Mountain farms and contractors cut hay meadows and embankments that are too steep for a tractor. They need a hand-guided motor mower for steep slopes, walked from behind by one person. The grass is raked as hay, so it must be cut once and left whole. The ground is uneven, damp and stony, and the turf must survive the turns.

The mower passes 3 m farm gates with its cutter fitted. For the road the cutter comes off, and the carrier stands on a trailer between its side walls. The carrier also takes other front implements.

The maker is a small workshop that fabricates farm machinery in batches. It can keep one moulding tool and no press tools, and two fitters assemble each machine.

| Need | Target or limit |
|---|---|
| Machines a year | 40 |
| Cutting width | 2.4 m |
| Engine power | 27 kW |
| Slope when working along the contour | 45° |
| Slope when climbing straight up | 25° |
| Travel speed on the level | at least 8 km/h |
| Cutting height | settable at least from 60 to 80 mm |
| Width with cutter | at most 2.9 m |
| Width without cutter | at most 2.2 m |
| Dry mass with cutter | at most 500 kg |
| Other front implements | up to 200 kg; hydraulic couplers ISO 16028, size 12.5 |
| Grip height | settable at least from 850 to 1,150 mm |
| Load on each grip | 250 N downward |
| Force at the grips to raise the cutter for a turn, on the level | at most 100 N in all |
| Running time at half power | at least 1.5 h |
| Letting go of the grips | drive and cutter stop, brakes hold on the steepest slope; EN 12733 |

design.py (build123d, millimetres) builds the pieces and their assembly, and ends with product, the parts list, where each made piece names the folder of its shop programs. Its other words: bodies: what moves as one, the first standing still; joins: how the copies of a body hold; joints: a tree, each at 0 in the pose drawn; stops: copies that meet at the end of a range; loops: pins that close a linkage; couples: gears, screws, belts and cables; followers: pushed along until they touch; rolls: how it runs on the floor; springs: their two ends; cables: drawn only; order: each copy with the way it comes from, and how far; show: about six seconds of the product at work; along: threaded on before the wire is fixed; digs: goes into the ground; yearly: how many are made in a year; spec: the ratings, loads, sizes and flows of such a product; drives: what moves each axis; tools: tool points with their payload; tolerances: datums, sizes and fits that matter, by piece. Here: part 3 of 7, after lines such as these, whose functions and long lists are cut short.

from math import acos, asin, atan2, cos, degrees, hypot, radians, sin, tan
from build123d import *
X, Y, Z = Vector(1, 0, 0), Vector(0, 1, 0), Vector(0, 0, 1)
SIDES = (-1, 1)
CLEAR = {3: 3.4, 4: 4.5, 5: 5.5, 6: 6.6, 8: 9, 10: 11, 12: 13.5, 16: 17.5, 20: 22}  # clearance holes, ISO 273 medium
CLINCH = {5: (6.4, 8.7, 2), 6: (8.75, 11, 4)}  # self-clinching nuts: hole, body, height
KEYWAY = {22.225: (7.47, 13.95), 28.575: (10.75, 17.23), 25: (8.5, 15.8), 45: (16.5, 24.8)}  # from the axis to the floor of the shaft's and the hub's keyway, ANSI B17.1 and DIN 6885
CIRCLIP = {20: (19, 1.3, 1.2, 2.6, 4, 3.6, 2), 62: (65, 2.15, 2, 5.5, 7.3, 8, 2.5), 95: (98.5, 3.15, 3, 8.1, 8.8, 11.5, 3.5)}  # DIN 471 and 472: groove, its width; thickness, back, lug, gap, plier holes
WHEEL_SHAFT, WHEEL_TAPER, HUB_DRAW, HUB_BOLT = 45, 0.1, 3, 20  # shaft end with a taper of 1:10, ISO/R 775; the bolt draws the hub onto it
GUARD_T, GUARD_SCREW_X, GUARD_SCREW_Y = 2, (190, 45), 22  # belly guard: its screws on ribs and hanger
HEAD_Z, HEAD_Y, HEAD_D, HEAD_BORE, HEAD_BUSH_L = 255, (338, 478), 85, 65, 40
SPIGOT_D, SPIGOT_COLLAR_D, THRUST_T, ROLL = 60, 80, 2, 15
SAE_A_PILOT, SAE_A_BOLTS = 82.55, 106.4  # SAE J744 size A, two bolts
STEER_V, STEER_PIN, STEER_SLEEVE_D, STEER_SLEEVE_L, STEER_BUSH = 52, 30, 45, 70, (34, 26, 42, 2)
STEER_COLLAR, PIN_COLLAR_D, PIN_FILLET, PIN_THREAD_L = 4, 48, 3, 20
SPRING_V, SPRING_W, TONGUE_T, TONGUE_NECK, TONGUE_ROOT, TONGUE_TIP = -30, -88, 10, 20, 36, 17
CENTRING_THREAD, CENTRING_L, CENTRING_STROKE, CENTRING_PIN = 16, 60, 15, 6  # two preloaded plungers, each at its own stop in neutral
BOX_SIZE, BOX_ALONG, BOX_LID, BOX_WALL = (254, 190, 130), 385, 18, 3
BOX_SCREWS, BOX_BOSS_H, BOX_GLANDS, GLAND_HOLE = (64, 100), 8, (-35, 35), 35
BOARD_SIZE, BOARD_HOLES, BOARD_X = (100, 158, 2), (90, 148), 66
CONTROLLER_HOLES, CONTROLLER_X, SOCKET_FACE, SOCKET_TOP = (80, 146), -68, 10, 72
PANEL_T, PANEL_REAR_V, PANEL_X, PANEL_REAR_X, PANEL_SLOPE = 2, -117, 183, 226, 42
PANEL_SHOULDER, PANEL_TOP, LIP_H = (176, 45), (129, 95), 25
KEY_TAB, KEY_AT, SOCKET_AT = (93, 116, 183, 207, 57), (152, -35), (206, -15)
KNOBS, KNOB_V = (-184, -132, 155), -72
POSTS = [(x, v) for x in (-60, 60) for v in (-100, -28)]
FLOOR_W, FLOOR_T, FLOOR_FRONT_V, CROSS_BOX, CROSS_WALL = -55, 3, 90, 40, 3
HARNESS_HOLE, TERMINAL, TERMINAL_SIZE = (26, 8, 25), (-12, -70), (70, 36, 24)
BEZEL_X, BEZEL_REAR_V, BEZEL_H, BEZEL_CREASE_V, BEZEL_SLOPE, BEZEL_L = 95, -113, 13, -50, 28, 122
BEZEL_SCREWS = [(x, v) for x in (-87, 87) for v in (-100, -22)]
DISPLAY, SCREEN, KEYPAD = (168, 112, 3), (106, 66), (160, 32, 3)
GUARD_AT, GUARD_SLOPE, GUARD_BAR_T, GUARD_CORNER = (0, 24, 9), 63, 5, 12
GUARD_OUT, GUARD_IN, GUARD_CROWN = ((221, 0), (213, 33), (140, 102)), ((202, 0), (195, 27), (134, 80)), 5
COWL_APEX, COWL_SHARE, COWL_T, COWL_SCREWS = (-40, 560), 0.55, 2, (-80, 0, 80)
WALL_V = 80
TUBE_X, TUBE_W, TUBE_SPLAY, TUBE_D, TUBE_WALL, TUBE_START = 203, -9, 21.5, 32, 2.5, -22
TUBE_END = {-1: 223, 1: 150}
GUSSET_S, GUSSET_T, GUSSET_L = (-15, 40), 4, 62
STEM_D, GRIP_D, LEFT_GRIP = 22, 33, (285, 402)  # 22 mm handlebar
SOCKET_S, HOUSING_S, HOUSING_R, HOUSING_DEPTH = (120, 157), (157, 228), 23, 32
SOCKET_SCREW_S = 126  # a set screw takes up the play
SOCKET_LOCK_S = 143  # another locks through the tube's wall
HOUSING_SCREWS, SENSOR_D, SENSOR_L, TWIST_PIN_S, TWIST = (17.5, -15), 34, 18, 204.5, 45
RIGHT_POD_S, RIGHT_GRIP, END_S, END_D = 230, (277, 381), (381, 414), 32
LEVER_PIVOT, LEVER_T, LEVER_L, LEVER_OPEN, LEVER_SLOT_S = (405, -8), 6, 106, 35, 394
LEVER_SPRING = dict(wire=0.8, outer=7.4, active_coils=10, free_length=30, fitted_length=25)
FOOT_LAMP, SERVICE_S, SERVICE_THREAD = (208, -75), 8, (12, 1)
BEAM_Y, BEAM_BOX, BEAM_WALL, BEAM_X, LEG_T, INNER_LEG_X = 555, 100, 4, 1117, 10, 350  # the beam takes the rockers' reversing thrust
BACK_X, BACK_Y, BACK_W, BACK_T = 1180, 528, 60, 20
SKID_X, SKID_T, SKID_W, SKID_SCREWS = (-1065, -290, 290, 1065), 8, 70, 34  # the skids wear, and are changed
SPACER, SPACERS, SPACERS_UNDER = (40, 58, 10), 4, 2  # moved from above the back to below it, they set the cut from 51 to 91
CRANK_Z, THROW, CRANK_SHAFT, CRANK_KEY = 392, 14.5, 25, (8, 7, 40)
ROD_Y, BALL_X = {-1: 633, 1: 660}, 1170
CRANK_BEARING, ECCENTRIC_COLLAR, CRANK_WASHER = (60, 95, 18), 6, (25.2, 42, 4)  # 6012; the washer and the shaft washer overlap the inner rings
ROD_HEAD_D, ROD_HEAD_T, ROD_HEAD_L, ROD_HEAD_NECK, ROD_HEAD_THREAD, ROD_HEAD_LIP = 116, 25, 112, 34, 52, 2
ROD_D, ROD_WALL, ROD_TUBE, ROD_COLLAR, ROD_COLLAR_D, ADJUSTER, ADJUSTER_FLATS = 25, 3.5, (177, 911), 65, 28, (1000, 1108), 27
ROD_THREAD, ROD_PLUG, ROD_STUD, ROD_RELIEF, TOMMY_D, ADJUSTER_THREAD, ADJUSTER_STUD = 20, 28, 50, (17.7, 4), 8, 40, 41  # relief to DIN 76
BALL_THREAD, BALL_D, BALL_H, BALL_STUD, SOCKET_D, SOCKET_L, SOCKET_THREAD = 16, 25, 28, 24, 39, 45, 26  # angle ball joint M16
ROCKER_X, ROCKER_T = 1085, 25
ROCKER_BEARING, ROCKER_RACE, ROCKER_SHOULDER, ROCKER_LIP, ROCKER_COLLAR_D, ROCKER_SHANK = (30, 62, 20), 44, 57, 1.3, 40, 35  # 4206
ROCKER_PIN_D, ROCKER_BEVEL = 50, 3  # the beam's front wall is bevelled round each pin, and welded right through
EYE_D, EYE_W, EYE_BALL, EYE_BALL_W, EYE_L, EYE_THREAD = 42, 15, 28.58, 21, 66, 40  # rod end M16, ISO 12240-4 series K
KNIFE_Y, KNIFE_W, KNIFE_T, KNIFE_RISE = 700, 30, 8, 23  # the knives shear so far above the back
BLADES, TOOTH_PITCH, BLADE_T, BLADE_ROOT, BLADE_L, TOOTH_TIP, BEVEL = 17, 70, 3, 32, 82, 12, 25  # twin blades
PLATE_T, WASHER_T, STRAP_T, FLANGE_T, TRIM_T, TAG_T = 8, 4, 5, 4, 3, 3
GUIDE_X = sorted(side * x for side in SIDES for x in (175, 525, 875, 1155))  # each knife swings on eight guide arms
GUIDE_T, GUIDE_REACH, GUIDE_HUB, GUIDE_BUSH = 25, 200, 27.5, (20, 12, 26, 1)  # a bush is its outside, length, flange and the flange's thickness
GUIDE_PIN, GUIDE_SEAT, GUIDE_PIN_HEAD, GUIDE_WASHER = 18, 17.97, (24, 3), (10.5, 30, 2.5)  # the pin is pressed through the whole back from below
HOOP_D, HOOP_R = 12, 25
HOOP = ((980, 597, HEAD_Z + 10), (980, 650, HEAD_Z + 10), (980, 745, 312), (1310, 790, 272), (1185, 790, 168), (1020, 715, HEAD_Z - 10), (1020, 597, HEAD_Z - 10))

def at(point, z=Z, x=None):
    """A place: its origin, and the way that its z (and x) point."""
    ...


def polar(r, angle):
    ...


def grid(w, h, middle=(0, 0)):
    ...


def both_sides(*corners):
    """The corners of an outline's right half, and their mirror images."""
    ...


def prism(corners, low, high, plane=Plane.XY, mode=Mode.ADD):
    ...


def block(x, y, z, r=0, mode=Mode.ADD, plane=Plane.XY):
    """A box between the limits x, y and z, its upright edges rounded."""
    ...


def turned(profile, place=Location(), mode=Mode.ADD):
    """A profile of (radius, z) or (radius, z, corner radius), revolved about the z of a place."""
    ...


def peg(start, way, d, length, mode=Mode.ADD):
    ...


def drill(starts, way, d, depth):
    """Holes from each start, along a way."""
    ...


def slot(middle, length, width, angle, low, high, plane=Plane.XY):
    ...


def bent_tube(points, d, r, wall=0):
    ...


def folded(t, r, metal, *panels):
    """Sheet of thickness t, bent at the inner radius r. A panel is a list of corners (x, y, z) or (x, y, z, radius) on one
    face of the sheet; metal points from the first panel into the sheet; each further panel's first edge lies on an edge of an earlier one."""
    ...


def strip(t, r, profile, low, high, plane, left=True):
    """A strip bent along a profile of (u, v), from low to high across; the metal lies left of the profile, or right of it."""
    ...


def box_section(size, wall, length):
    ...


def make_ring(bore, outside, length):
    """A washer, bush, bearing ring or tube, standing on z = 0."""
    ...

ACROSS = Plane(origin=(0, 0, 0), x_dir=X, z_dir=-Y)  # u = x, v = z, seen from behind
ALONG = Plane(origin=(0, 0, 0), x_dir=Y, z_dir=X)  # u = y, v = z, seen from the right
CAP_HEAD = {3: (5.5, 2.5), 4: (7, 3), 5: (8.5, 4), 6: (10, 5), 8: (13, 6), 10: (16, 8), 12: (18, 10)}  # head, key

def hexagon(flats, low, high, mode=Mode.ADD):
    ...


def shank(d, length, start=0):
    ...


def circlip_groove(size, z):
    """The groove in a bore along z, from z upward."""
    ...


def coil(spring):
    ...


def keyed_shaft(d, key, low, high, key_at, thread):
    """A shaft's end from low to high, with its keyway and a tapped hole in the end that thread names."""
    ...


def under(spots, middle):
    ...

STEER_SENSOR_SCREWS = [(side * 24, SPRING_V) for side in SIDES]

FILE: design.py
def make_centring_plunger():
    """z = 0 is its nose, which is the steering's stop."""
    with BuildPart() as part:
        shank(CENTRING_THREAD, CENTRING_L, CENTRING_L)
        drill([(0, 0, 0)], Z, CENTRING_PIN + 0.1, 12)
        drill([(0, 0, 12)], Z, 10, CENTRING_STROKE + 5)
        hexagon(8, CENTRING_L - 6, CENTRING_L, Mode.SUBTRACT)
    return part.part


def make_centring_pin():
    r = CENTRING_PIN / 2
    with BuildPart() as part:
        turned([(0, -CENTRING_STROKE), (r, -CENTRING_STROKE, r - 0.5), (r, 12), (4.95, 12), (4.95, 17), (0, 17)])
    return part.part


def make_steering_sensor():
    with BuildPart() as part:
        block((-16, 16), (-12, 12), (0, 14), 4)
        block((-31, 31), (-7, 7), (0, 4), 6)
        drill([(x, 0, 0) for x, _ in STEER_SENSOR_SCREWS], Z, CLEAR[3], 4)
    return part.part


# ---------------------------------------------------------------- electrics box: z points down from the arm
BOX_FLOOR = BOX_WALL + BOX_BOSS_H
BOARD_SCREWS, CONTROLLER_SCREWS = grid(*BOARD_HOLES, (BOARD_X, 0)), grid(*CONTROLLER_HOLES, (CONTROLLER_X, 0))
LID_SCREWS = grid(BOX_SIZE[0] - 16, BOX_SIZE[1] - 16)


def make_box():
    (w, l, h), t = BOX_SIZE, BOX_WALL
    with BuildPart() as part:
        block((-w / 2, w / 2), (-l / 2, l / 2), (0, h - BOX_LID), 10)
        block((t - w / 2, w / 2 - t), (t - l / 2, l / 2 - t), (t, h), 7, Mode.SUBTRACT)
        for spot in BOARD_SCREWS + CONTROLLER_SCREWS:
            peg((*spot, t), Z, 8, BOX_BOSS_H)
        for spot in LID_SCREWS:
            peg((*spot, t), Z, 13, h - BOX_LID - t)
        drill([(*spot, BOX_FLOOR) for spot in BOARD_SCREWS + CONTROLLER_SCREWS], -Z, 2.7, 9)
        drill([(*spot, h - BOX_LID) for spot in LID_SCREWS], -Z, 3.3, 16)
        drill([(*spot, 0) for spot in grid(*BOX_SCREWS)], Z, CLEAR[6], t)
        drill([(0, y, 0) for y in BOX_GLANDS], Z, GLAND_HOLE, t)
    return part.part


def make_box_lid():
    (w, l, h), t = BOX_SIZE, BOX_WALL
    with BuildPart() as part:
        block((-w / 2, w / 2), (-l / 2, l / 2), (h - BOX_LID, h), 10)
        fillet(part.edges().group_by(Axis.Z)[-1], 5)
        block((16 - w / 2, w / 2 - 16), (t - l / 2, l / 2 - t), (h - BOX_LID, h - t), 7, Mode.SUBTRACT)
        for x in (-62, 62):
            block((x - 26, x + 26), (l / 2 - 1, l / 2 + 4), (h - 14, h - 6), 2)  # finger ledges
        drill([(*spot, h) for spot in LID_SCREWS], -Z, 4.6, BOX_LID)
        drill([(*spot, h) for spot in LID_SCREWS], -Z, 9, BOX_LID - 4)
    return part.part


def make_controller():
    w, l = CONTROLLER_HOLES
    with BuildPart() as part:
        block((-w / 2 - 6, w / 2 + 6), (-l / 2 - 6, l / 2 + 6), (0, 2), 6)
        block((-w / 2 - 6, w / 2 + 6), (8 - l / 2, l / 2 - 8), (2, 34), 8)
        for y in BOX_GLANDS:
            block((SOCKET_FACE - 34, SOCKET_FACE), (y - 22, y + 22), (34, SOCKET_TOP), 5)  # keyed sockets
        drill([(*spot, 0) for spot in grid(w, l)], Z, 4, 2)
    return part.part


def make_power_board():
    w, l, t = BOARD_SIZE
    with BuildPart() as part:
        block((-w / 2, w / 2), (-l / 2, l / 2), (0, t))
        drill([(*spot, 0) for spot in grid(*BOARD_HOLES)], Z, 3.7, t)
    return part.part


# ---------------------------------------------------------------- console
SPLAY = tan(radians(TUBE_SPLAY))
FLOOR_TOP = FLOOR_W + FLOOR_T
TERMINAL_SCREWS = [(TERMINAL[0], TERMINAL[1] + side * (TERMINAL_SIZE[1] / 2 + 6)) for side in SIDES]


def tube_frame(side):
    """z runs along a handle from the crease of the panel toward the grip, and y points up."""
    way = Vector(side * sin(radians(TUBE_SPLAY)), -cos(radians(TUBE_SPLAY)), 0)
    return at((side * TUBE_X, 0, TUBE_W), way, Z.cross(way))


def tray_x(v, out=FLOOR_T / 2):
    return TUBE_X - v * SPLAY + out / cos(radians(TUBE_SPLAY))


def make_console_tray():
    rear, under_tube = PANEL_REAR_V + PANEL_T, TUBE_W - TUBE_D / 2
    edge = lambda side, v, *w: (side * tray_x(v), v, *w)
    with BuildPart() as part:
        folded(FLOOR_T, FLOOR_T, Z, both_sides(edge(1, rear, FLOOR_W), edge(1, FLOOR_FRONT_V, FLOOR_W)),
               [(-PANEL_REAR_X - 2, rear, FLOOR_W), (KEY_AT[0] - 22, rear, FLOOR_W), (KEY_AT[0] - 22, rear, -6), (-PANEL_REAR_X - 2, rear, -6)],
               *([edge(side, rear + 30, FLOOR_W), edge(side, WALL_V - 4, FLOOR_W), edge(side, WALL_V - 4, under_tube), edge(side, rear + 50, under_tube, 6), edge(side, rear + 30, FLOOR_W + 10)] for side in SIDES))
        drill([(0, STEER_V, FLOOR_W)], Z, STEER_PIN + 2 * PIN_FILLET + 0.2, FLOOR_T)
        drill([(*HARNESS_HOLE[:2], FLOOR_W)], Z, HARNESS_HOLE[2], FLOOR_T)
        drill([(*spot, FLOOR_W) for spot in POSTS], Z, CLEAR[4], FLOOR_T)
        drill([(*FOOT_LAMP, FLOOR_W)], Z, CLEAR[8], FLOOR_T)
        drill([(*spot, FLOOR_W) for spot in TERMINAL_SCREWS], Z, 3, FLOOR_T)
        block((-TONGUE_ROOT / 2 - 0.2, TONGUE_ROOT / 2 + 0.2), (SPRING_V - TONGUE_T / 2 - 0.2, SPRING_V + TONGUE_T / 2 + 0.2), (FLOOR_W, FLOOR_TOP), mode=Mode.SUBTRACT)
    return part.part


CROSS_X = tray_x(STEER_V, -1.5 * FLOOR_T - 0.2)
CROSS_HOLE = (0, -CROSS_BOX / 2, CROSS_BOX + CROSS_X)


def make_cross_tube():
    """Along z, with x toward the console's front."""
    with BuildPart() as part:
        box_section(CROSS_BOX, CROSS_WALL, 2 * CROSS_X + 2 * CROSS_BOX)
        for end, way in ((CROSS_BOX, -1), (CROSS_BOX + 2 * CROSS_X, 1)):
            split(bisect_by=Plane(origin=(0, 0, end), z_dir=(SPLAY, 0, way)), keep=Keep.BOTTOM)
        drill([CROSS_HOLE], Y, STEER_PIN, CROSS_BOX)
    return part.part


STEER_JOURNAL = STEER_SLEEVE_L + 2 * STEER_BUSH[3] + 0.2


def make_steering_pin():
    """z = 0 is the underside of the console. It carries both handles, so it runs into its collar with a fillet on each side."""
    r, end, top = STEER_PIN / 2, -STEER_COLLAR - STEER_JOURNAL, FLOOR_T + CROSS_BOX + 4
    with BuildPart() as part:
        turned([(0, end), (r - 0.5, end), (r - 0.02, end + 0.5), (r - 0.02, -STEER_COLLAR, PIN_FILLET), (PIN_COLLAR_D / 2, -STEER_COLLAR), (PIN_COLLAR_D / 2, 0), (r - 0.05, 0, PIN_FILLET),
                (r - 0.05, top - 1), (r - 1, top), (0, top)])
        drill([(0, 0, end)], Z, 10, PIN_THREAD_L)
    return part.part


def make_tongue():
    """Its origin lies between the two plungers; its arms are welded on the console's floor."""
    neck, root, floor = TONGUE_NECK / 2, TONGUE_ROOT / 2, FLOOR_TOP - SPRING_W
    with BuildPart() as part:
        prism(both_sides((neck, -TONGUE_TIP, 2), (neck, 14), (root, floor - 8), (root, floor), (50, floor), (50, floor + 5, 2), (root, floor + 14, 10)), 0, TONGUE_T)
    return part.part


def make_tube_gusset():
    """Its origin is the axis of a handle tube, and x points inward."""
    wall, floor = FLOOR_T / 2 + 0.1, FLOOR_TOP - TUBE_W
    with BuildPart() as part:
        prism([(wall, floor + 5), (wall + 5, floor), (GUSSET_L, floor), (GUSSET_L, floor + 5), (TUBE_D / 2 + 4, -4), (wall, -4)], 0, GUSSET_T)
        drill([(0, 0, 0)], Z, TUBE_D + 0.1, GUSSET_T)
    return part.part


def handle_tube(side):
    return make_ring(TUBE_D - 2 * TUBE_WALL, TUBE_D, TUBE_END[side] - TUBE_START)


def make_left_tube():
    return handle_tube(-1)


LOCK_HOLE, SERVICE_HOLE = (0, -TUBE_D / 2, SOCKET_LOCK_S - TUBE_START), (TUBE_D / 2, 0, SERVICE_S - TUBE_START)


def make_right_tube():
    with BuildPart() as part:
        add(handle_tube(1))
        drill([LOCK_HOLE], Y, 6.2, TUBE_D / 2)
        drill([SERVICE_HOLE], -X, SERVICE_THREAD[0], TUBE_D / 2)
    return part.part


def make_service_socket():
    with BuildPart() as part:
        shank(SERVICE_THREAD[0], 5)
        hexagon(14, 0, 3)
        peg((0, 0, 3), Z, 12, 16)
    return part.part


def make_service_cap():
    with BuildPart() as part:
        turned([(6, 5), (8, 5), (8, 9), (10, 9), (10, 38, 3), (0, 38), (0, 19), (6, 19)])
    return part.part


STEM_L, STEM_PLUG, STEM_BORE, POD_LEAD = LEFT_GRIP[1] - 4 - TUBE_END[-1], 30, 10, (30, 6)  # hole for the switch pod's lead


def make_left_stem():
    plug = TUBE_D / 2 - TUBE_WALL - 0.1
    with BuildPart() as part:
        turned([(STEM_BORE / 2, -STEM_PLUG), (plug - 1, -STEM_PLUG), (plug, 1 - STEM_PLUG), (plug, 0), (STEM_D / 2, 0), (STEM_D / 2, STEM_L - 1), (STEM_D / 2 - 1, STEM_L), (STEM_BORE / 2, STEM_L)])
        drill([(0, 0, POD_LEAD[0])], -Y, POD_LEAD[1], STEM_D)
    return part.part


def on_slope(x, s):
    return (x, *polar(s, PANEL_SLOPE))


def make_panel():
    v, (near, left, right, far, deep) = PANEL_REAR_V, KEY_TAB
    with BuildPart() as part:
        folded(PANEL_T, PANEL_T, -Z, both_sides((PANEL_REAR_X, v, 0), (PANEL_X, 0, 0)),
               [(-PANEL_REAR_X + 2, v, 0), (PANEL_REAR_X - 2, v, 0), (PANEL_REAR_X - 2, v, -LIP_H, 5), (far, v, -LIP_H, 5), (right, v, -deep, 6), (left, v, -deep, 6), (near, v, -LIP_H, 3), (-PANEL_REAR_X + 2, v, -LIP_H, 3)],
               [(-PANEL_X, 0, 0), (PANEL_X, 0, 0), on_slope(*PANEL_SHOULDER), on_slope(*PANEL_TOP), on_slope(-PANEL_TOP[0], PANEL_TOP[1]), on_slope(-PANEL_SHOULDER[0], PANEL_SHOULDER[1])])
        drill([(KEY_AT[0], v, KEY_AT[1])], Y, 22.3, PANEL_T)  # panel switch, IEC 60947-5-1
        drill([(SOCKET_AT[0], v, SOCKET_AT[1])], Y, 10, PANEL_T)
        drill([(x, KNOB_V, 0) for x in KNOBS], -Z, 10.3, PANEL_T)
        drill([(*spot, 0) for spot in POSTS], -Z, CLEAR[4], PANEL_T)
        drill([(*spot, 0) for spot in BEZEL_SCREWS], -Z, 4, PANEL_T)
        block((-40, 40), (-88, -20), (-PANEL_T, 0), 8, Mode.SUBTRACT)  # leads of display and keys
    return part.part


SCREEN_FACE = at((0, BEZEL_CREASE_V, BEZEL_H), (0, *polar(1, 90 + BEZEL_SLOPE)), X) * Pos(0, BEZEL_L / 2, 0)

KEYPAD_FACE = Pos(0, (BEZEL_REAR_V + BEZEL_CREASE_V) / 2 + 1, BEZEL_H)


def make_bezel():
    top = Vector(BEZEL_CREASE_V, BEZEL_H) + Vector(*polar(BEZEL_L, BEZEL_SLOPE))
    slope = Vector(*polar(1, PANEL_SLOPE))
    foot = slope * top.dot(slope)
    inner = Vector(BEZEL_CREASE_V + 1.4, BEZEL_H - 5.5) + Vector(*polar(BEZEL_L - 4, BEZEL_SLOPE))
    with BuildPart() as part:
        prism([(BEZEL_REAR_V, 0), (-3, 0), polar(3, PANEL_SLOPE), (foot.X, foot.Y), (top.X, top.Y, 4), (BEZEL_CREASE_V, BEZEL_H, 20), (BEZEL_REAR_V, BEZEL_H, 4)], -BEZEL_X, BEZEL_X, ALONG)
        block((-BEZEL_X, BEZEL_X), (BEZEL_REAR_V, foot.X + 1), (0, top.Y + 1), 9, Mode.INTERSECT)
        prism([(BEZEL_REAR_V + 3, -1), (inner.X + 12, -1), (inner.X + 12, inner.Y - 13), (inner.X, inner.Y), (BEZEL_CREASE_V + 1.4, BEZEL_H - 5.5), (BEZEL_REAR_V + 3, BEZEL_H - 5.5)], 13 - BEZEL_X, BEZEL_X - 13, ALONG, Mode.SUBTRACT)
        for face, (w, h, t) in ((SCREEN_FACE, DISPLAY), (KEYPAD_FACE, KEYPAD)):
            block((-w / 2 - 0.3, w / 2 + 0.3), (-h / 2 - 0.3, h / 2 + 0.3), (1 - t, 5), 6.3, Mode.SUBTRACT, Plane(face))
            block((7.5 - w / 2, w / 2 - 7.5), (6.5 - h / 2, h / 2 - 6.5), (-7, 0), 3, Mode.SUBTRACT, Plane(face))
        drill([(*spot, 0) for spot in BEZEL_SCREWS], Z, 2.8, 9)
    return part.part


SCREEN_UP = 16


def make_display():
    w, h, t = DISPLAY
    with BuildPart() as part:
        block((-w / 2, w / 2), (-h / 2, h / 2), (1 - t, 1), 6)
        block((8 - w / 2, w / 2 - 8), (7 - h / 2, h / 2 - 7), (-11, 1 - t), 3)
        block((-56, 56), (-47, -23), (1, 1.8), 5)
        peg((0, -35, 1), Z, 22, 3)  # cursor key
        for x, y in ((-42, -30), (-24, -30), (24, -30), (42, -30), (-31, -41), (31, -41)):
            peg((x, y, 1), Z, 10, 2.6)
        block((-SCREEN[0] / 2, SCREEN[0] / 2), (SCREEN_UP - SCREEN[1] / 2, SCREEN_UP + SCREEN[1] / 2), (0, 1), 2, Mode.SUBTRACT)
    return part.part


def make_screen():
    with BuildPart() as part:
        block((-SCREEN[0] / 2, SCREEN[0] / 2), (SCREEN_UP - SCREEN[1] / 2, SCREEN_UP + SCREEN[1] / 2), (0, 1), 2)
    return part.part


def make_keypad():
    w, h, t = KEYPAD
    with BuildPart() as part:
        block((-w / 2, w / 2), (-h / 2, h / 2), (1 - t, 2), 6)
        block((8 - w / 2, w / 2 - 8), (7 - h / 2, h / 2 - 7), (-9, 1 - t), 3)
        for k in range(6):
            x = 25.5 * (k - 2.5)
            block((x - 11.5, x + 11.5), (-12, 12), (1.2, 2), 2, Mode.SUBTRACT)
            turned([(0, 1), (9, 1), (9, 4.5, 2), (0, 4.5)], Pos(x, 0, 0))
    return part.part


def make_console_terminal():
    w, l, h = TERMINAL_SIZE
    with BuildPart() as part:
        block((-w / 2, w / 2), (-l / 2, l / 2), (0, h), 3)
        block((-6, 6), (-l / 2 - 12, l / 2 + 12), (0, 4), 3)
        drill(under(TERMINAL_SCREWS, TERMINAL), Z, CLEAR[3], 4)
    return part.part


def make_post():
    with BuildPart() as part:
        hexagon(7, 0, -FLOOR_TOP - PANEL_T)
        drill([(0, 0, 0)], Z, 4, -FLOOR_TOP - PANEL_T)
    return part.part


def make_potentiometer():
    with BuildPart() as part:
        peg((0, 0, -PANEL_T), -Z, 24, 12)
        peg((0, 0, -PANEL_T), Z, 10, 8)
        drill([(0, 0, -8)], Z, 6.1, 20)
    return part.part


def make_potentiometer_nut():
    with BuildPart() as part:
        hexagon(14, 0, 2.5)
        drill([(0, 0, 0)], Z, 10, 2.5)
    return part.part


def make_potentiometer_shaft():
    with BuildPart() as part:
        peg((0, 0, -7.9), Z, 6, 27.9)
    return part.part


def make_knob():
    with BuildPart() as part:
        turned([(10, 0.8), (19, 0.8), (19, 3), (15, 9), (15, 20), (16, 20), (16, 27, 2), (0, 27), (0, 20), (3, 20), (3, 8), (10, 8)])
        block((-0.8, 0.8), (-20, -14), (2, 10), mode=Mode.SUBTRACT)  # pointer
    return part.part


def make_key_switch():
    with BuildPart() as part:
        turned([(0, -42), (10, -42), (10, -16), (11, -16), (11, 0), (17, 0), (16, 7, 2), (8.1, 7), (8.1, -10), (0, -10)])
    return part.part


def make_key_switch_nut():
    with BuildPart() as part:
        hexagon(26, 0, 5)
        drill([(0, 0, 0)], Z, 22, 5)
    return part.part


KEY_EYE, KEY_RINGS, RING_WIRE, LINK, LINKS = 29, (13, 9.5), 1.2, (13, 6.4), 3
SPARE_AT, SPARE_TURNED, SPARE_EYE, SPARE_T = 40, 51, 10, 4
SPARE_BLADE = (7, 20, 2)


def make_ignition_key():
    with BuildPart() as part:
        peg((0, 0, -9.9), Z, 16, 17.9)
        prism([(-7, 8), (7, 8), (13, 16, 5), (11, 35, 7), (-11, 35, 7), (-13, 16, 5)], -3, 3, ALONG)
        drill([(-3, 0, KEY_EYE)], X, 5, 6)
    return part.part


def make_spare_key():
    """It hangs along -y from the middle of its eye."""
    w, length, t = SPARE_BLADE
    with BuildPart() as part:
        prism([(-10, 8, 7), (-13, -11, 5), (-7, -20), (7, -20), (13, -11, 5), (10, 8, 7)], -SPARE_T / 2, SPARE_T / 2)
        prism([(-w / 2, -20), (-w / 2, 3 - 20 - length), (0, -20 - length), (w / 2, 3 - 20 - length), (w / 2, -20)], -t / 2, t / 2)
        drill([(0, 0, -SPARE_T)], Z, SPARE_EYE, 2 * SPARE_T)
    return part.part


def make_key_ring(r):
    with BuildPart() as part:
        Torus(r, RING_WIRE / 2)
    return part.part


def make_chain_link():
    with BuildSketch() as loop:
        SlotOverall(*LINK, rotation=90)
    path = loop.wire()
    with BuildPart() as part:
        sweep(Face(Wire.make_circle(RING_WIRE / 2, Plane(at(path @ 0, path % 0)))), path)
    return part.part


def make_key_tag():
    with BuildPart() as part:
        prism([(4, 4, 4), (-12, 3, 8), (-23, -7, 6), (-23, -21, 2), (-27, -29, 2), (-20, -30, 2), (-8, -19, 2), (-2, -28, 4), (8, -26, 3), (9, -19, 2), (22, -17, 3), (24, -6, 3)], 0, TAG_T)
        drill([(0, -1.5, 0)], Z, 3.5, TAG_T)
    return part.part


def make_blanking_plug():
    with BuildPart() as part:
        turned([(0, 0), (4.2, 0), (4.2, -8), (4.7, -8), (5.3, -PANEL_T - 1), (4.9, -PANEL_T), (4.9, 0), (8, 0), (8, 2.5, 1.5), (0, 2.5)])
    return part.part


def make_foot_lamp():
    with BuildPart() as part:
        turned([(0, 0), (20, 0), (26, 18), (26, 26), (19, 26), (19, 24), (0, 24)])
        for k in range(6):
            peg((*polar(25, 60 * k), 19), Z, 7, 9)
            turned([(0.8, 28), (2.3, 28), (2.3, 29.5, 0.6), (0.8, 29.5)], Pos(*polar(25, 60 * k), 0))  # screw of its bezel
        shank(8, 13)
        drill([(0, 0, -13)], Z, 4.5, 17)
    return part.part


GUARD = Plane(at(GUARD_AT, (0, *polar(1, 90 + GUARD_SLOPE)), X))


def arch(outer, inner, low, high, crown=0, corner=0):
    with BuildSketch(GUARD.offset(low)) as sketch:
        with BuildLine():
            for corners in (outer, inner):
                x, s = corners[-1]
                for side in SIDES:
                    Polyline(*((side * cx, cs) for cx, cs in corners))
                ThreePointArc((-x, s), (0, s + crown), (x, s)) if crown else Line((-x, s), (x, s))
            for side in SIDES:
                Line((side * outer[0][0], 0), (side * inner[0][0], 0))
        make_face()
        if corner:
            fillet(sketch.vertices().filter_by(lambda vertex: vertex.Y > 1), corner)
    extrude(sketch.sketch, high - low, dir=GUARD.z_dir)


def make_guard_bar():
    with BuildPart() as part:
        arch(GUARD_OUT, GUARD_IN, -GUARD_BAR_T, 0, GUARD_CROWN, GUARD_CORNER)
    return part.part


def make_guard_trim():
    with BuildPart() as part:
        arch([(x - 7, s * 0.94) for x, s in GUARD_OUT], ((188, 0), (181, 25), (129, 73)), -GUARD_BAR_T - TRIM_T, -GUARD_BAR_T)
    return part.part


COWL_TIP = GUARD.from_local_coords((0, COWL_APEX[0], -COWL_APEX[1]))
COWL_REAR = [GUARD.from_local_coords((x, s, -GUARD_BAR_T - 0.7)) for x, s in both_sides(*((x - 1, max(s - 1, 0)) for x, s in GUARD_OUT))]
COWL_TOP = Plane(at((COWL_REAR[2] + COWL_REAR[3]) / 2, X.cross(COWL_TIP - COWL_REAR[2]), X))
COWL_SCREW_V = 30


def make_cowl():
    rear = COWL_REAR
    front = [corner + (COWL_TIP - corner) * COWL_SHARE for corner in rear]
    facet = lambda a, b: [rear[a], front[a], front[b], rear[b]]
    with BuildPart() as part:
        folded(COWL_T, 3 * COWL_T, -COWL_TOP.z_dir, facet(2, 3), facet(2, 1), facet(3, 4), facet(1, 0), facet(4, 5))
        drill([COWL_TOP.from_local_coords((x, COWL_SCREW_V, 0)) for x in COWL_SCREWS], -COWL_TOP.z_dir, CLEAR[5], COWL_T)
    return part.part


def make_front_wall():
    roof = COWL_TOP.offset(-COWL_T)
    ridge = roof.origin + roof.y_dir * ((WALL_V - roof.origin.Y) / roof.y_dir.Y)
    eave = ridge + roof.y_dir * 36
    with BuildPart() as part:
        folded(FLOOR_T, FLOOR_T, Y, both_sides((158, WALL_V, FLOOR_TOP), (176, WALL_V, 12, 10), (120, WALL_V, ridge.Z)),
               [(-105, WALL_V, ridge.Z), (105, WALL_V, ridge.Z), (105, eave.Y, eave.Z, 5), (-105, eave.Y, eave.Z, 5)])
        drill([COWL_TOP.from_local_coords((x, COWL_SCREW_V, -COWL_T)) for x in COWL_SCREWS], -roof.z_dir, CLINCH[5][0], FLOOR_T)
    return part.part


# ---------------------------------------------------------------- grips, each in the frame of its tube
HOUSING_OUTLINE = both_sides((HOUSING_R, -HOUSING_DEPTH, 6), (HOUSING_R, HOUSING_R, HOUSING_R - 1))
HOUSING_HOLES = [(side * HOUSING_SCREWS[0], HOUSING_SCREWS[1]) for side in SIDES]
TWIST_D, TWIST_BORE, SENSOR_BORE, SHAFT_END_S, LEVER_PIN, LEVER_GAP = 20, 8, 14, 392, 4, 6.6
TWIST_PIN, TWIST_PIN_SEAT, SPOT_D = (6, 6), 8.5, 10.5  # the head of a cap screw, tight on a spot face, is the grip's end stop
CLIP_ROOM, GRIP_SHIM, GRIP_BUSH_L = (31, 6), (TWIST_D + 0.1, 28, 1), 15  # a circlip and its washer hold the shaft in the housing
SOCKET_BORE, SOCKET_BORE_UP, SENSOR_LEAD_R = 24, 4, 12.5  # the opening lays bare the top of the sensor, where its lead comes out
SWITCH_D, SWITCH_L, SWITCH_SEAT = 10, 24, 10.1  # the run switch lies on a shoulder, and a sleeve under the end piece holds it there
HOUSING_THREAD, TWIST_SLOT_W, TWIST_SLOT_FLOOR, TUBE_SEAT = 12, CAP_HEAD[6][0] + 0.6, 3, TUBE_D + 0.25
SENSOR_SCREW_S, END_SCREW_S = HOUSING_S[0] + SENSOR_L / 2, 386.5  # set screws
CLIP_SHOULDER = HOUSING_S[0] + SENSOR_L + CLIP_ROOM[1]
CLIP_S = CLIP_SHOULDER - GRIP_SHIM[2] - CIRCLIP[TWIST_D][2]
TWIST_SLOT = round((TWIST_PIN_SEAT + 0.9 * TWIST_PIN[0]) * sin(radians(TWIST)) + CAP_HEAD[6][0] / 2 * cos(radians(TWIST)) + 0.1, 1)


def make_grip_socket():
    with BuildPart() as part:
        prism(HOUSING_OUTLINE, *SOCKET_S)
        drill([(0, 0, SOCKET_S[0])], Z, TUBE_SEAT, TUBE_END[1] - SOCKET_S[0])
        drill([(0, SOCKET_BORE_UP, SOCKET_S[0])], Z, SOCKET_BORE, SOCKET_S[1] - SOCKET_S[0])
        drill([(*spot, SOCKET_S[0]) for spot in HOUSING_HOLES], Z, CLEAR[5], SOCKET_S[1] - SOCKET_S[0])
        drill([(0, HOUSING_R, SOCKET_SCREW_S)], -Y, 6, HOUSING_R)
        drill([(0, -HOUSING_DEPTH, SOCKET_LOCK_S)], Y, 6, HOUSING_DEPTH)
    return part.part


def make_grip_housing():
    with BuildPart() as part:
        prism(HOUSING_OUTLINE, *HOUSING_S)
        drill([(0, 0, HOUSING_S[0])], Z, TWIST_D + 3, HOUSING_S[1] - HOUSING_S[0])
        drill([(0, 0, HOUSING_S[0])], Z, SENSOR_D + 0.1, SENSOR_L)
        drill([(0, 0, HOUSING_S[0] + SENSOR_L)], Z, *CLIP_ROOM)
        drill([(*spot, HOUSING_S[0]) for spot in HOUSING_HOLES], Z, 5, HOUSING_THREAD)
        drill([(0, -HOUSING_DEPTH, SENSOR_SCREW_S)], Y, 4, HOUSING_DEPTH)
        slot((0, TWIST_PIN_S), 2 * TWIST_SLOT, TWIST_SLOT_W, 0, TWIST_SLOT_FLOOR, HOUSING_DEPTH, ACROSS)
    return part.part


def make_grip_sensor():
    return make_ring(20.2, SENSOR_D, SENSOR_L)


def make_grip_sensor_rotor():
    with BuildPart() as part:
        add(make_ring(SENSOR_BORE, 20, SENSOR_L - 2))
        block((-5, 5), (-8, -6), (0, SENSOR_L - 2))
    return part.part


TWIST_STEPS, TWIST_FLAT, TWIST_LEAD_S = (HOUSING_S[0] + 1, HOUSING_S[0] + SENSOR_L + 1, HOUSING_S[1] + 0.2), 5.95, RIGHT_POD_S + 24
LEVER_SEAT, PLUNGER_TRAVEL = -2, 8  # where the lever's spring presses, from the pivot, and the travel of its switch
LEVER_SPRING_S = LEVER_PIVOT[0] + LEVER_SEAT - LEVER_SPRING["fitted_length"]
TWIST_GROOVE = (CLIP_SHOULDER - GRIP_SHIM[2] - CIRCLIP[TWIST_D][1], CLIP_SHOULDER - GRIP_SHIM[2])


def make_twist_shaft():
    (start, step, out), bore = TWIST_STEPS, TWIST_BORE / 2
    with BuildPart() as part:
        turned([(bore, start), (SENSOR_BORE / 2 - 0.5, start), (SENSOR_BORE / 2 - 0.03, start + 0.5), (SENSOR_BORE / 2 - 0.03, step), (TWIST_D / 2 - 0.5, step), (TWIST_D / 2 - 0.02, step + 0.5), (TWIST_D / 2 - 0.02, out),
                (STEM_D / 2, out), (STEM_D / 2, SHAFT_END_S - 0.5), (STEM_D / 2 - 0.5, SHAFT_END_S), (bore, SHAFT_END_S)])
        turned([(r, z) for r, z in zip((CIRCLIP[TWIST_D][0] / 2, TWIST_D, TWIST_D, CIRCLIP[TWIST_D][0] / 2), sorted(2 * TWIST_GROOVE))], mode=Mode.SUBTRACT)
        block((-8, 8), (-8, -TWIST_FLAT), (start, step), mode=Mode.SUBTRACT)
        drill([(0, 0, SHAFT_END_S)], -Z, SWITCH_SEAT, SHAFT_END_S - LEVER_SPRING_S + SWITCH_L)
        drill([(0, 0, TWIST_PIN_S), (0, 0, TWIST_LEAD_S)], -Y, TWIST_PIN[0], STEM_D)
        drill([(0, -TWIST_PIN_SEAT, TWIST_PIN_S)], -Y, SPOT_D, STEM_D)
    return part.part


def grip(length, closed):
    r = GRIP_D / 2
    end = [(r, length - 26), (r + 1.5, length - 18), (r + 1.5, length, 5), (0, length), (0, length - 4), (STEM_D / 2, length - 4)] if closed else [(r, length), (STEM_D / 2, length)]
    with BuildPart() as part:
        turned([(STEM_D / 2, 0), (r, 0), *end])
        add([Rot(0, 0, 45 * k + 22.5) * Solid.make_box(3, 2, length - 44, Plane((r - 1, -1, 14))) for k in range(8)], mode=Mode.SUBTRACT)
    return part.part


def make_left_grip():
    return grip(LEFT_GRIP[1] - LEFT_GRIP[0], True)


def make_right_grip():
    return grip(RIGHT_GRIP[1] - RIGHT_GRIP[0], False)


def make_left_pod():
    length = LEFT_GRIP[0] - TUBE_END[-1] - 1
    with BuildPart() as part:
        turned([(STEM_D / 2, 0), (19, 0), (23.5, 14, 8), (23.5, length - 6, 4), (20, length), (STEM_D / 2, length)])
        for way, z in ((Y, 34), ((1, -0.1, 0), 30)):
            turned([(0, 16), (10.5, 16), (10.5, 25), (7.5, 25), (7.5, 27.5, 2), (0, 27.5)], at((0, 0, z), way))  # engine stop, lamps
        block((-2, 22), (-30, -8), (12, 52), 7)
        drill([(0, 0, 0)], Z, STEM_D, length)
    return part.part


POD_SCREWS = (((-16.5, -6, 9), 8), ((-16.5, -8, 39), 4))  # seat and head


def make_pod_screw(d):
    with BuildPart() as part:
        turned([(0, 0), (d / 2, 0), (d / 2, 3, 0.2 * d), (0, 3)])
        hexagon(0.35 * d, 1, 3, Mode.SUBTRACT)
    return part.part


def make_right_pod():
    length = RIGHT_GRIP[0] - RIGHT_POD_S
    with BuildPart() as part:
        turned([(STEM_D / 2, 0), (20, 0), (20, length - 4), (21.5, length - 4), (21.5, length), (STEM_D / 2, length)])
        turned([(0, -17), (6, -17), (8, -14), (12, -14, 2), (12, 14, 5), (0, 14)], at((0, 19, 30), X))  # rocker for the axle shift
        block((-13, 13), (-36, -8), (18, 42), 9)
        for side in SIDES:
            block(sorted((side * 19.2, side * 22)), (-0.3, 0.3), (0, length), mode=Mode.SUBTRACT)  # seam of its halves
        for place, d in POD_SCREWS:
            drill([place], -X, d, 8)
        drill([(0, 0, 0)], Z, STEM_D, length)
    return part.part


def make_trigger():
    with BuildPart() as part:
        prism([(-33, 42), (-24, 42), (-23, 60, 2), (-29, 60, 2)], -5, 5, ALONG)
    return part.part


def end_piece_blank():
    r = END_D / 2
    with BuildPart() as part:
        turned([(STEM_D / 2 + 0.04, END_S[0]), (r - 0.5, END_S[0]), (r, END_S[0] + 0.5), (r, END_S[1] - 4), (r - 4, END_S[1]), (TWIST_BORE / 2, END_S[1]), (TWIST_BORE / 2, SHAFT_END_S), (STEM_D / 2 + 0.04, SHAFT_END_S)])
    return part.part


def make_end_piece():
    with BuildPart() as part:
        add(end_piece_blank())
        block((-LEVER_GAP / 2, LEVER_GAP / 2), (-END_D / 2, END_D / 2), (LEVER_SLOT_S, END_S[1]), mode=Mode.SUBTRACT)
        drill([(-END_D / 2, LEVER_PIVOT[1], LEVER_PIVOT[0])], X, LEVER_PIN, END_D)
        drill([(0, 0, END_SCREW_S)], -Y, 4, END_D)
    return part.part


LEVER_HOLE = LEVER_PIN + 0.2


def make_lever():
    """Flat, its origin the pivot; x runs outward along the grip and y up. It stands open."""
    def opened(x, y, *radius):
        point = Vector(x, y).rotate(Axis.Z, -LEVER_OPEN)
        return point.X, point.Y, *radius

    under, tail = GRIP_D / 2 - LEVER_PIVOT[1], LEVER_SLOT_S - LEVER_PIVOT[0]
    with BuildPart() as part:
        prism([(tail, -1), (tail, -6), (6, -6, 5), opened(5, 12), opened(1, under + 9, 6), opened(-LEVER_L, under + 7, 3), opened(-LEVER_L, under, 3), opened(-9, under, 1), (LEVER_SEAT + 1.2, 13.5), (LEVER_SEAT, 9), (LEVER_SEAT, 4), (-5, 3)], 0, LEVER_T)
        drill([(0, 0, 0)], Z, LEVER_HOLE, LEVER_T)
    return part.part


def make_lever_spring():
    return coil(LEVER_SPRING)


def make_lever_switch():
    with BuildPart() as part:
        turned([(0, -SWITCH_L), (SWITCH_D / 2, -SWITCH_L), (SWITCH_D / 2, 0), (2.05, 0), (2.05, -13), (3, -13), (3, -15 - PLUNGER_TRAVEL), (0, -15 - PLUNGER_TRAVEL)])
    return part.part


def make_switch_plunger():
    with BuildPart() as part:
        turned([(0, -15), (2.95, -15), (2.95, -13), (2, -13), (2, LEVER_SPRING["fitted_length"], 1.5), (0, LEVER_SPRING["fitted_length"])])
    return part.part


# ---------------------------------------------------------------- cutter bar
BEAM_FRONT, BEAM_REAR = BEAM_Y + BEAM_BOX / 2, BEAM_Y - BEAM_BOX / 2
BACK_Z = SKID_T + SPACERS_UNDER * SPACER[2]
BACK_TOP = BACK_Z + BACK_T
KNIFE_Z, KNIFE_OFFSET, PEG_Y = BACK_TOP + KNIFE_RISE, TOOTH_PITCH / 4, BACK_Y + GUIDE_REACH
GUIDE_L, GUIDE_TURN = hypot(KNIFE_OFFSET, GUIDE_REACH), degrees(atan2(KNIFE_OFFSET, GUIDE_REACH))  # at mid-stroke the upper arms point a little to the right, the lower ones to the left
KNIFE_REAR, KNIFE_FRONT = KNIFE_Y - KNIFE_W / 2, KNIFE_Y + KNIFE_W / 2
KNIFE_L, KNIFE_HALF = 2 * BLADES * TOOTH_PITCH, BLADE_T + KNIFE_T
ROCKER_HOLES = [(BEAM_BOX / 2, 0, BEAM_X + side * ROCKER_X) for side in SIDES]
HOOP_HOLES = [(BEAM_BOX / 2, z - HEAD_Z, BEAM_X + side * x) for side in SIDES for x, _, z in (HOOP[0], HOOP[-1])]


def make_bar_beam():
    """Along z from its left end; x points forward and y up."""
    with BuildPart() as part:
        box_section(BEAM_BOX, BEAM_WALL, 2 * BEAM_X)
        drill(ROCKER_HOLES, -X, ROCKER_SHANK, BEAM_BOX)
        drill(ROCKER_HOLES, -X, ROCKER_PIN_D, BEAM_WALL)
        add([Solid.make_cone(ROCKER_PIN_D / 2 + ROCKER_BEVEL, ROCKER_PIN_D / 2, ROCKER_BEVEL, Plane(at(hole, -X))) for hole in ROCKER_HOLES], mode=Mode.SUBTRACT)
        drill(HOOP_HOLES, -X, HOOP_D + 0.2, 2 * BEAM_WALL)
    return part.part


LEG_FOOT = [(BACK_Y + side * (BACK_W / 2 - 2), BACK_TOP) for side in SIDES]


def make_bar_leg():
    """It stays as narrow as its foot where the outer guide arms swing past."""
    top = HEAD_Z + BEAM_BOX / 2 + 5
    with BuildPart() as part:
        prism([*LEG_FOOT, (LEG_FOOT[1][0], BACK_TOP + GUIDE_PIN_L, 40), (BEAM_FRONT + 6, top - BEAM_BOX - 15, 40), (BEAM_FRONT + 6, top, 12), (BEAM_REAR - 6, top, 12)], 0, LEG_T)
        drill([(BEAM_Y, HEAD_Z, 0)], Z, 12, LEG_T)  # vents the beam
    return part.part


def make_inner_leg():
    """The beam lies in its notch."""
    under, top = HEAD_Z - BEAM_BOX / 2, HEAD_Z + BEAM_BOX / 2 - 2 * BEAM_WALL
    with BuildPart() as part:
        prism([*LEG_FOOT, (BEAM_FRONT - 2 * BEAM_WALL, under), (BEAM_REAR, under, 2 * BEAM_WALL - 1), (BEAM_REAR, top), (BEAM_REAR - 18, top, 8)], 0, LEG_T)
    return part.part


GUIDE_HOLES = [(x, 0, BACK_T) for x in GUIDE_X]
SKID_HOLES, SKID_SINK = [(0, side * SKID_SCREWS / 2, 0) for side in SIDES], 22.7
BACK_HOLES = [(x, y, BACK_T) for x in SKID_X for _, y, _ in SKID_HOLES]


def make_bar_back():
    with BuildPart() as part:
        block((-BACK_X, BACK_X), (-BACK_W / 2, BACK_W / 2), (0, BACK_T))
        drill(GUIDE_HOLES, -Z, GUIDE_SEAT, BACK_T)
        drill(BACK_HOLES, -Z, CLEAR[10], BACK_T)
    return part.part


def make_skid():
    """y = 0 lies under the middle of the back."""
    front = KNIFE_FRONT - BACK_Y
    with BuildPart() as part:
        strip(SKID_T, 3 * SKID_T, [(-95, 30), (-40, 0), (front + 5, 0), (front + 75, 20)], -SKID_W / 2, SKID_W / 2, ALONG)
        drill(SKID_HOLES, Z, CLEAR[10], SKID_T)
        add([Solid.make_cone(SKID_SINK / 2, 5, SKID_SINK / 2 - 5, Plane(hole)) for hole in SKID_HOLES], mode=Mode.SUBTRACT)
    return part.part


def make_skid_spacer():
    w, l, t = SPACER
    with BuildPart() as part:
        block((-w / 2, w / 2), (-l / 2, l / 2), (0, t), 4)
        drill(SKID_HOLES, Z, CLEAR[10], t)
    return part.part


def make_spigot_plate():
    """It reaches the beam's corners, so that its welds load the top and bottom walls."""
    tip, middle = BEAM_BOX / 2 - BEAM_WALL, SPIGOT_COLLAR_D / 2 + 10
    with BuildPart() as part:
        prism(both_sides((50, -middle, 20), (95, -tip, 6), (95, tip, 6), (50, middle, 20)), 0, LEG_T)
    return part.part


SPIGOT_THREAD_L = 36
SPIGOT_JOURNAL = HEAD_Y[1] - HEAD_Y[0] + 2 * THRUST_T + 0.4
SPIGOT_COLLAR = BEAM_REAR - LEG_T - HEAD_Y[1] - THRUST_T


def make_spigot():
    """z = 0 is its shoulder, and the journal reaches toward +z."""
    r, end = SPIGOT_D / 2 - 0.03, SPIGOT_JOURNAL
    with BuildPart() as part:
        turned([(0, -SPIGOT_COLLAR), (SPIGOT_COLLAR_D / 2 - 3, -SPIGOT_COLLAR), (SPIGOT_COLLAR_D / 2, 3 - SPIGOT_COLLAR), (SPIGOT_COLLAR_D / 2, 0), (r, 0), (r, end - 3), (r - 1, end), (0, end)])
        drill([(0, 0, end)], -Z, 16, SPIGOT_THREAD_L)
    return part.part


def make_spigot_cap():
    return make_ring(CLEAR[16], HEAD_D, PLATE_T)


def make_hub_washer():
    return make_ring(CLEAR[HUB_BOLT], 64, PLATE_T)


def make_shaft_washer():
    return make_ring(CLEAR[10], 42, WASHER_T)


def make_crank_washer():
    return make_ring(*CRANK_WASHER)


MOTOR_PLATE_T, CRANK_GUARD_Z, CRANK_GUARD_SCREWS = 10, 78, [(-45, 94), (45, 94)]  # above the crank


def make_motor_plate():
    """Its origin is the crank's axis."""
    low, t = HEAD_Z - CRANK_Z - BEAM_BOX / 2 + 10, MOTOR_PLATE_T
    with BuildPart() as part:
        prism(both_sides((110, low, 5), (74, 20, 30), (62, CRANK_GUARD_Z + 28, 10)), 0, t)
        drill([(0, 0, 0)], Z, SAE_A_PILOT + 0.4, t)
        drill([(side * SAE_A_BOLTS / 2, 0, 0) for side in SIDES], Z, 10, t)
        drill([(*spot, 0) for spot in CRANK_GUARD_SCREWS], Z, 6, t)
    return part.part


def make_crank_guard():
    y, z = BEAM_FRONT + MOTOR_PLATE_T, CRANK_Z + CRANK_GUARD_Z
    with BuildPart() as part:
        strip(GUARD_T, GUARD_T, [(y, z + 26), (y, z - GUARD_T), (y + 78, z - GUARD_T), (y + 78, CRANK_Z - CRANK_GUARD_Z)], -80, 80, ALONG)
        drill([(x, y, CRANK_Z + up) for x, up in CRANK_GUARD_SCREWS], Y, CLEAR[6], GUARD_T)
    return part.part


ROD_BEARING_Z = ROD_HEAD_LIP - ROD_HEAD_T / 2  # from the rod's plane to the bearing's outer face
ECCENTRIC_AT = ROD_Y[-1] + ROD_BEARING_Z - BEAM_FRONT
CRANK_SHOULDER = ECCENTRIC_AT - CRANK_WASHER[2]
ECCENTRIC_L = CRANK_BEARING[2] + ECCENTRIC_COLLAR
KNIFE_PORTS = [(x, -58, -75) for x in (-18, 18)]


def make_knife_motor():
    """z = 0 is its flange and the shaft points to +z; y points down."""
    with BuildPart() as part:
        prism([(66, -14, 12), (66, 14, 12), (0, 56, 40), (-66, 14, 12), (-66, -14, 12), (0, -56, 40)], -14, 0)
        turned([(0, -142), (43, -142, 3), (43, -124), (41, -124), (41, -104), (43, -104), (43, -10), (SAE_A_PILOT / 2, -10), (SAE_A_PILOT / 2, 6), (0, 6)])
        block((-32, 32), (-48, -25), (-98, -52), 4)
        for port in KNIFE_PORTS:
            peg(port, Y, 22, 12)
        for k in range(7):
            peg((*polar(33, 360 / 7 * k), -141), -Z, 13, 7)
        drill([(0, 0, 6)], -Z, 32.2, 76)
        drill([(side * SAE_A_BOLTS / 2, 0, 0) for side in SIDES], -Z, CLEAR[10], 14)
    return part.part


def make_knife_shaft():
    end = ECCENTRIC_AT + 2 * ECCENTRIC_L - 1
    with BuildPart() as part:
        peg((0, 0, -69.9), Z, 32, CRANK_SHOULDER + 69.9)
        keyed_shaft(CRANK_SHAFT, CRANK_KEY, CRANK_SHOULDER, end, ECCENTRIC_AT + 4, (10, end))
    return part.part


ECCENTRIC_SEAT = CRANK_BEARING[0] + 0.02  # m5


def eccentric_blank(spare=0):
    r, w = ECCENTRIC_SEAT / 2 + spare, CRANK_BEARING[2]
    with BuildPart() as part:
        turned([(0, 0), (r - 0.5 - spare, 0), (r, 0.5 + spare), (r, w), (CRANK_BEARING[0] / 2 + 3, w), (CRANK_BEARING[0] / 2 + 3, ECCENTRIC_L), (0, ECCENTRIC_L)])
    return part.part


def make_eccentric():
    with BuildPart() as part:
        add(eccentric_blank())
        drill([(0, -THROW, 0)], Z, CRANK_SHAFT, ECCENTRIC_L)
        block((0, KEYWAY[CRANK_SHAFT][1]), (-THROW - CRANK_KEY[0] / 2, CRANK_KEY[0] / 2 - THROW), (0, ECCENTRIC_L), mode=Mode.SUBTRACT)
    return part.part


ROD_HEAD_SEAT = CRANK_BEARING[1] - 0.04  # P7
ROD_HEAD_DEPTH, ROD_CLIP_Z = ROD_HEAD_T - ROD_HEAD_LIP, ROD_BEARING_Z + CRANK_BEARING[2]


def make_rod_head():
    """Its origin lies on the bearing's axis, and its rod leaves toward +x. The bearing sits between a lip and a circlip."""
    r, top, neck = ROD_HEAD_D / 2, ROD_HEAD_T / 2, ROD_HEAD_NECK / 2
    with BuildPart() as part:
        with BuildSketch(Plane.XY.offset(top)):
            with BuildLine():
                touch = polar(r, 62)
                ThreePointArc(touch, (-r, 0), (touch[0], -touch[1]))
                Polyline(touch, (ROD_HEAD_L - 18, neck), (ROD_HEAD_L, neck), (ROD_HEAD_L, -neck), (ROD_HEAD_L - 18, -neck), (touch[0], -touch[1]))
            make_face()
        extrude(amount=ROD_HEAD_T, dir=-Z)
        drill([(0, 0, top)], -Z, CRANK_BEARING[1] - 6, ROD_HEAD_T)
        drill([(0, 0, top)], -Z, ROD_HEAD_SEAT, ROD_HEAD_DEPTH)
        circlip_groove(CRANK_BEARING[1], ROD_CLIP_Z)
        drill([(ROD_HEAD_L, 0, 0)], -X, ROD_THREAD, ROD_HEAD_THREAD)
    return part.part


PUSH_ROD_L, PUSH_ROD_THREAD = ROD_TUBE[1] - ROD_TUBE[0], ROD_PLUG + 4


def make_push_rod():
    """Tapped at both ends: no weld lies in the path of the reversing load."""
    with BuildPart() as part:
        add(make_ring(ROD_D - 2 * ROD_WALL, ROD_D, PUSH_ROD_L))
        drill([(0, 0, 0)], Z, ROD_THREAD, PUSH_ROD_THREAD)
        drill([(0, 0, PUSH_ROD_L)], -Z, ROD_THREAD, PUSH_ROD_THREAD)
    return part.part


def threaded_end(d, relief, shoulder, length):
    """The profile of a thread that stands on a shoulder, from its relief to its tip; a negative length points down."""
    way = 1 if length > 0 else -1
    return [(r, shoulder + way * z) for r, z in ((relief[0] / 2, 0), (relief[0] / 2, relief[1]), (d / 2, relief[1]), (d / 2, abs(length) - 1.3), (d / 2 - 1.3, abs(length)), (0, abs(length)))]


def make_rod_end():
    """z = 0 is the end of the tube, and its long thread points to +z."""
    r = ROD_COLLAR_D / 2
    with BuildPart() as part:
        turned([*reversed(threaded_end(ROD_THREAD, ROD_RELIEF, 0, -ROD_PLUG)), (r - 1, 0), (r, 1), (r, ROD_COLLAR - 1), (r - 1, ROD_COLLAR), *threaded_end(ROD_THREAD, ROD_RELIEF, ROD_COLLAR, ROD_STUD)])
        drill([(-r, 0, ROD_COLLAR / 2)], X, TOMMY_D, ROD_COLLAR_D)  # for a tommy bar
    return part.part


ADJUSTER_L, ADJUSTER_RELIEF = ADJUSTER[1] - ADJUSTER[0], (13, 5)


def make_adjuster():
    """A fine thread at one end and a coarse one at the other: a turn moves the knife's stroke by 0.7 mm."""
    with BuildPart() as part:
        hexagon(ADJUSTER_FLATS, 0, ADJUSTER_L)
        turned([(0, ADJUSTER_L), *threaded_end(BALL_THREAD, ADJUSTER_RELIEF, ADJUSTER_L, ADJUSTER_STUD)])
        drill([(0, 0, 0)], Z, ROD_THREAD, ADJUSTER_THREAD)
    return part.part


def make_stud(d, length):
    with BuildPart() as part:
        shank(d, length)
    return part.part


def make_ball_socket():
    """Its origin is the ball's middle; the rod lies toward -z and the stud toward +y."""
    with BuildPart() as part:
        Sphere(SOCKET_D / 2)
        peg((0, 0, -8), -Z, 26, SOCKET_L - 8)
        Sphere(BALL_D / 2 + 0.05, mode=Mode.SUBTRACT)
        turned([(0, 0), (7, 0), (14, 15), (22, 15), (22, 22), (0, 22)], at((0, 0, 0), Y), Mode.SUBTRACT)
        drill([(0, 0, -SOCKET_L)], Z, BALL_THREAD, SOCKET_THREAD)
    return part.part


def make_ball_stud():
    with BuildPart() as part:
        Sphere(BALL_D / 2)
        turned([(0, 0), (7, 0), (7, -12), (11, 7 - BALL_H), (0, 7 - BALL_H)])
        hexagon(24, -BALL_H, 7 - BALL_H)
        shank(BALL_THREAD, BALL_STUD, -BALL_H)
    return part.part


def make_knife_eye():
    """Its origin is the ball's middle; the bore runs along y and the thread points to -z."""
    with BuildPart() as part:
        turned([(0, -EYE_W / 2), (EYE_D / 2, -EYE_W / 2, 2), (EYE_D / 2, EYE_W / 2, 2), (0, EYE_W / 2)], at((0, 0, 0), Y))
        turned([(0, -18), (9, -18), (9, -23), (BALL_THREAD / 2, EYE_THREAD - EYE_L), (0, EYE_THREAD - EYE_L)])
        shank(BALL_THREAD, EYE_THREAD, EYE_THREAD - EYE_L)
        Sphere(EYE_BALL / 2 + 0.03, mode=Mode.SUBTRACT)
    return part.part


def make_knife_eye_ball():
    with BuildPart() as part:
        Sphere(EYE_BALL / 2)
        Box(EYE_BALL, EYE_BALL_W, EYE_BALL, mode=Mode.INTERSECT)
        drill([(0, -EYE_BALL_W / 2, 0)], Y, BALL_THREAD, EYE_BALL_W)
    return part.part

BALL_SEATS, BALL_SEAT_THREAD = ((BALL_X - ROCKER_X, CRANK_Z - BALL_H - HEAD_Z, 0), (0, KNIFE_Z + BALL_H - HEAD_Z, 0)), BALL_STUD + 3
ROCKER_SEAT, ROCKER_DEPTH = ROCKER_BEARING[1] - 0.04, ROCKER_T - ROCKER_LIP  # P7
ROCKER_CLIP_Z = ROCKER_LIP + ROCKER_BEARING[2] - ROCKER_T / 2


def make_rocker():
    """Its origin is the pivot, in the middle of its thickness; x points outward and y up. The bearing sits between a lip and a circlip."""
    (ball, top, _), (_, low, _), t = *BALL_SEATS, ROCKER_T / 2
    with BuildPart() as part:
        prism([(ball - 18, top), (ball + 18, top), (ball + 18, top - 37, 20), (44, 6, 20), (44, -20, 60), (18, low), (-18, low), (-50, 18, 44)], -t, t)
        prism([(ball - 1, 68, 5), (28, 62, 5), (42, 24, 5)], -t, t, mode=Mode.SUBTRACT)
        slot((0, low / 2), 66, 22, 90, -t, t)
        drill([(0, 0, t)], -Z, ROCKER_SHOULDER, ROCKER_T)
        drill([(0, 0, t)], -Z, ROCKER_SEAT, ROCKER_DEPTH)
        circlip_groove(ROCKER_BEARING[1], ROCKER_CLIP_Z)
        for seat, way in zip(BALL_SEATS, (-Y, Y)):
            drill([seat], way, BALL_THREAD, BALL_SEAT_THREAD)
    return part.part


def rocker_collar(side):
    """From the beam to the bearing; the left rocker has its lip at the rear, the right one at the front."""
    return ROD_Y[side] - BEAM_FRONT + side * (ROCKER_BEARING[2] / 2 - ROCKER_CLIP_Z) - ROCKER_BEARING[2] / 2


def rocker_pin(side):
    """z = 0 is the front of the beam. Its shoulder stops on the rear wall, and the shaft washer clamps the bearing's inner ring against its collar."""
    r, shank_r, body_r, collar = ROCKER_BEARING[0] / 2 - 0.005, ROCKER_SHANK / 2 - 0.05, ROCKER_PIN_D / 2 - 0.05, rocker_collar(side)
    collar_r, shoulder, end = ROCKER_COLLAR_D / 2, BEAM_WALL - BEAM_BOX, collar + ROCKER_BEARING[2] - 0.5
    with BuildPart() as part:
        turned([(0, -BEAM_BOX - 5), (shank_r - 1, -BEAM_BOX - 5), (shank_r, -BEAM_BOX - 4), (shank_r, shoulder), (collar_r, shoulder), (collar_r, -BEAM_BOX / 2), (body_r, 8 - BEAM_BOX / 2),
                (body_r, collar - 8), (collar_r, collar - 3), (collar_r, collar), (r, collar), (r, end - 0.5), (r - 0.5, end), (0, end)])
        drill([(0, 0, end)], -Z, 10, PIN_THREAD_L)
    return part.part


def make_left_rocker_pin():
    return rocker_pin(-1)


def make_right_rocker_pin():
    return rocker_pin(1)


def hoop_path(side):
    return [(side * x, y, z) for x, y, z in HOOP]


def hoop(side):
    with BuildPart() as part:
        bent_tube(hoop_path(side), HOOP_D, HOOP_R)
    return part.part


def make_left_hoop():
    return hoop(-1)


def make_right_hoop():
    return hoop(1)


BLADE_X = [2 * TOOTH_PITCH * (k - (BLADES - 1) / 2) for k in range(BLADES)]
BLADE_SCREW_X = [side * TOOTH_PITCH / 2 for side in SIDES]
BLADE_TAPS = [(x + dx, KNIFE_W / 2, 0) for x in BLADE_X for dx in BLADE_SCREW_X]
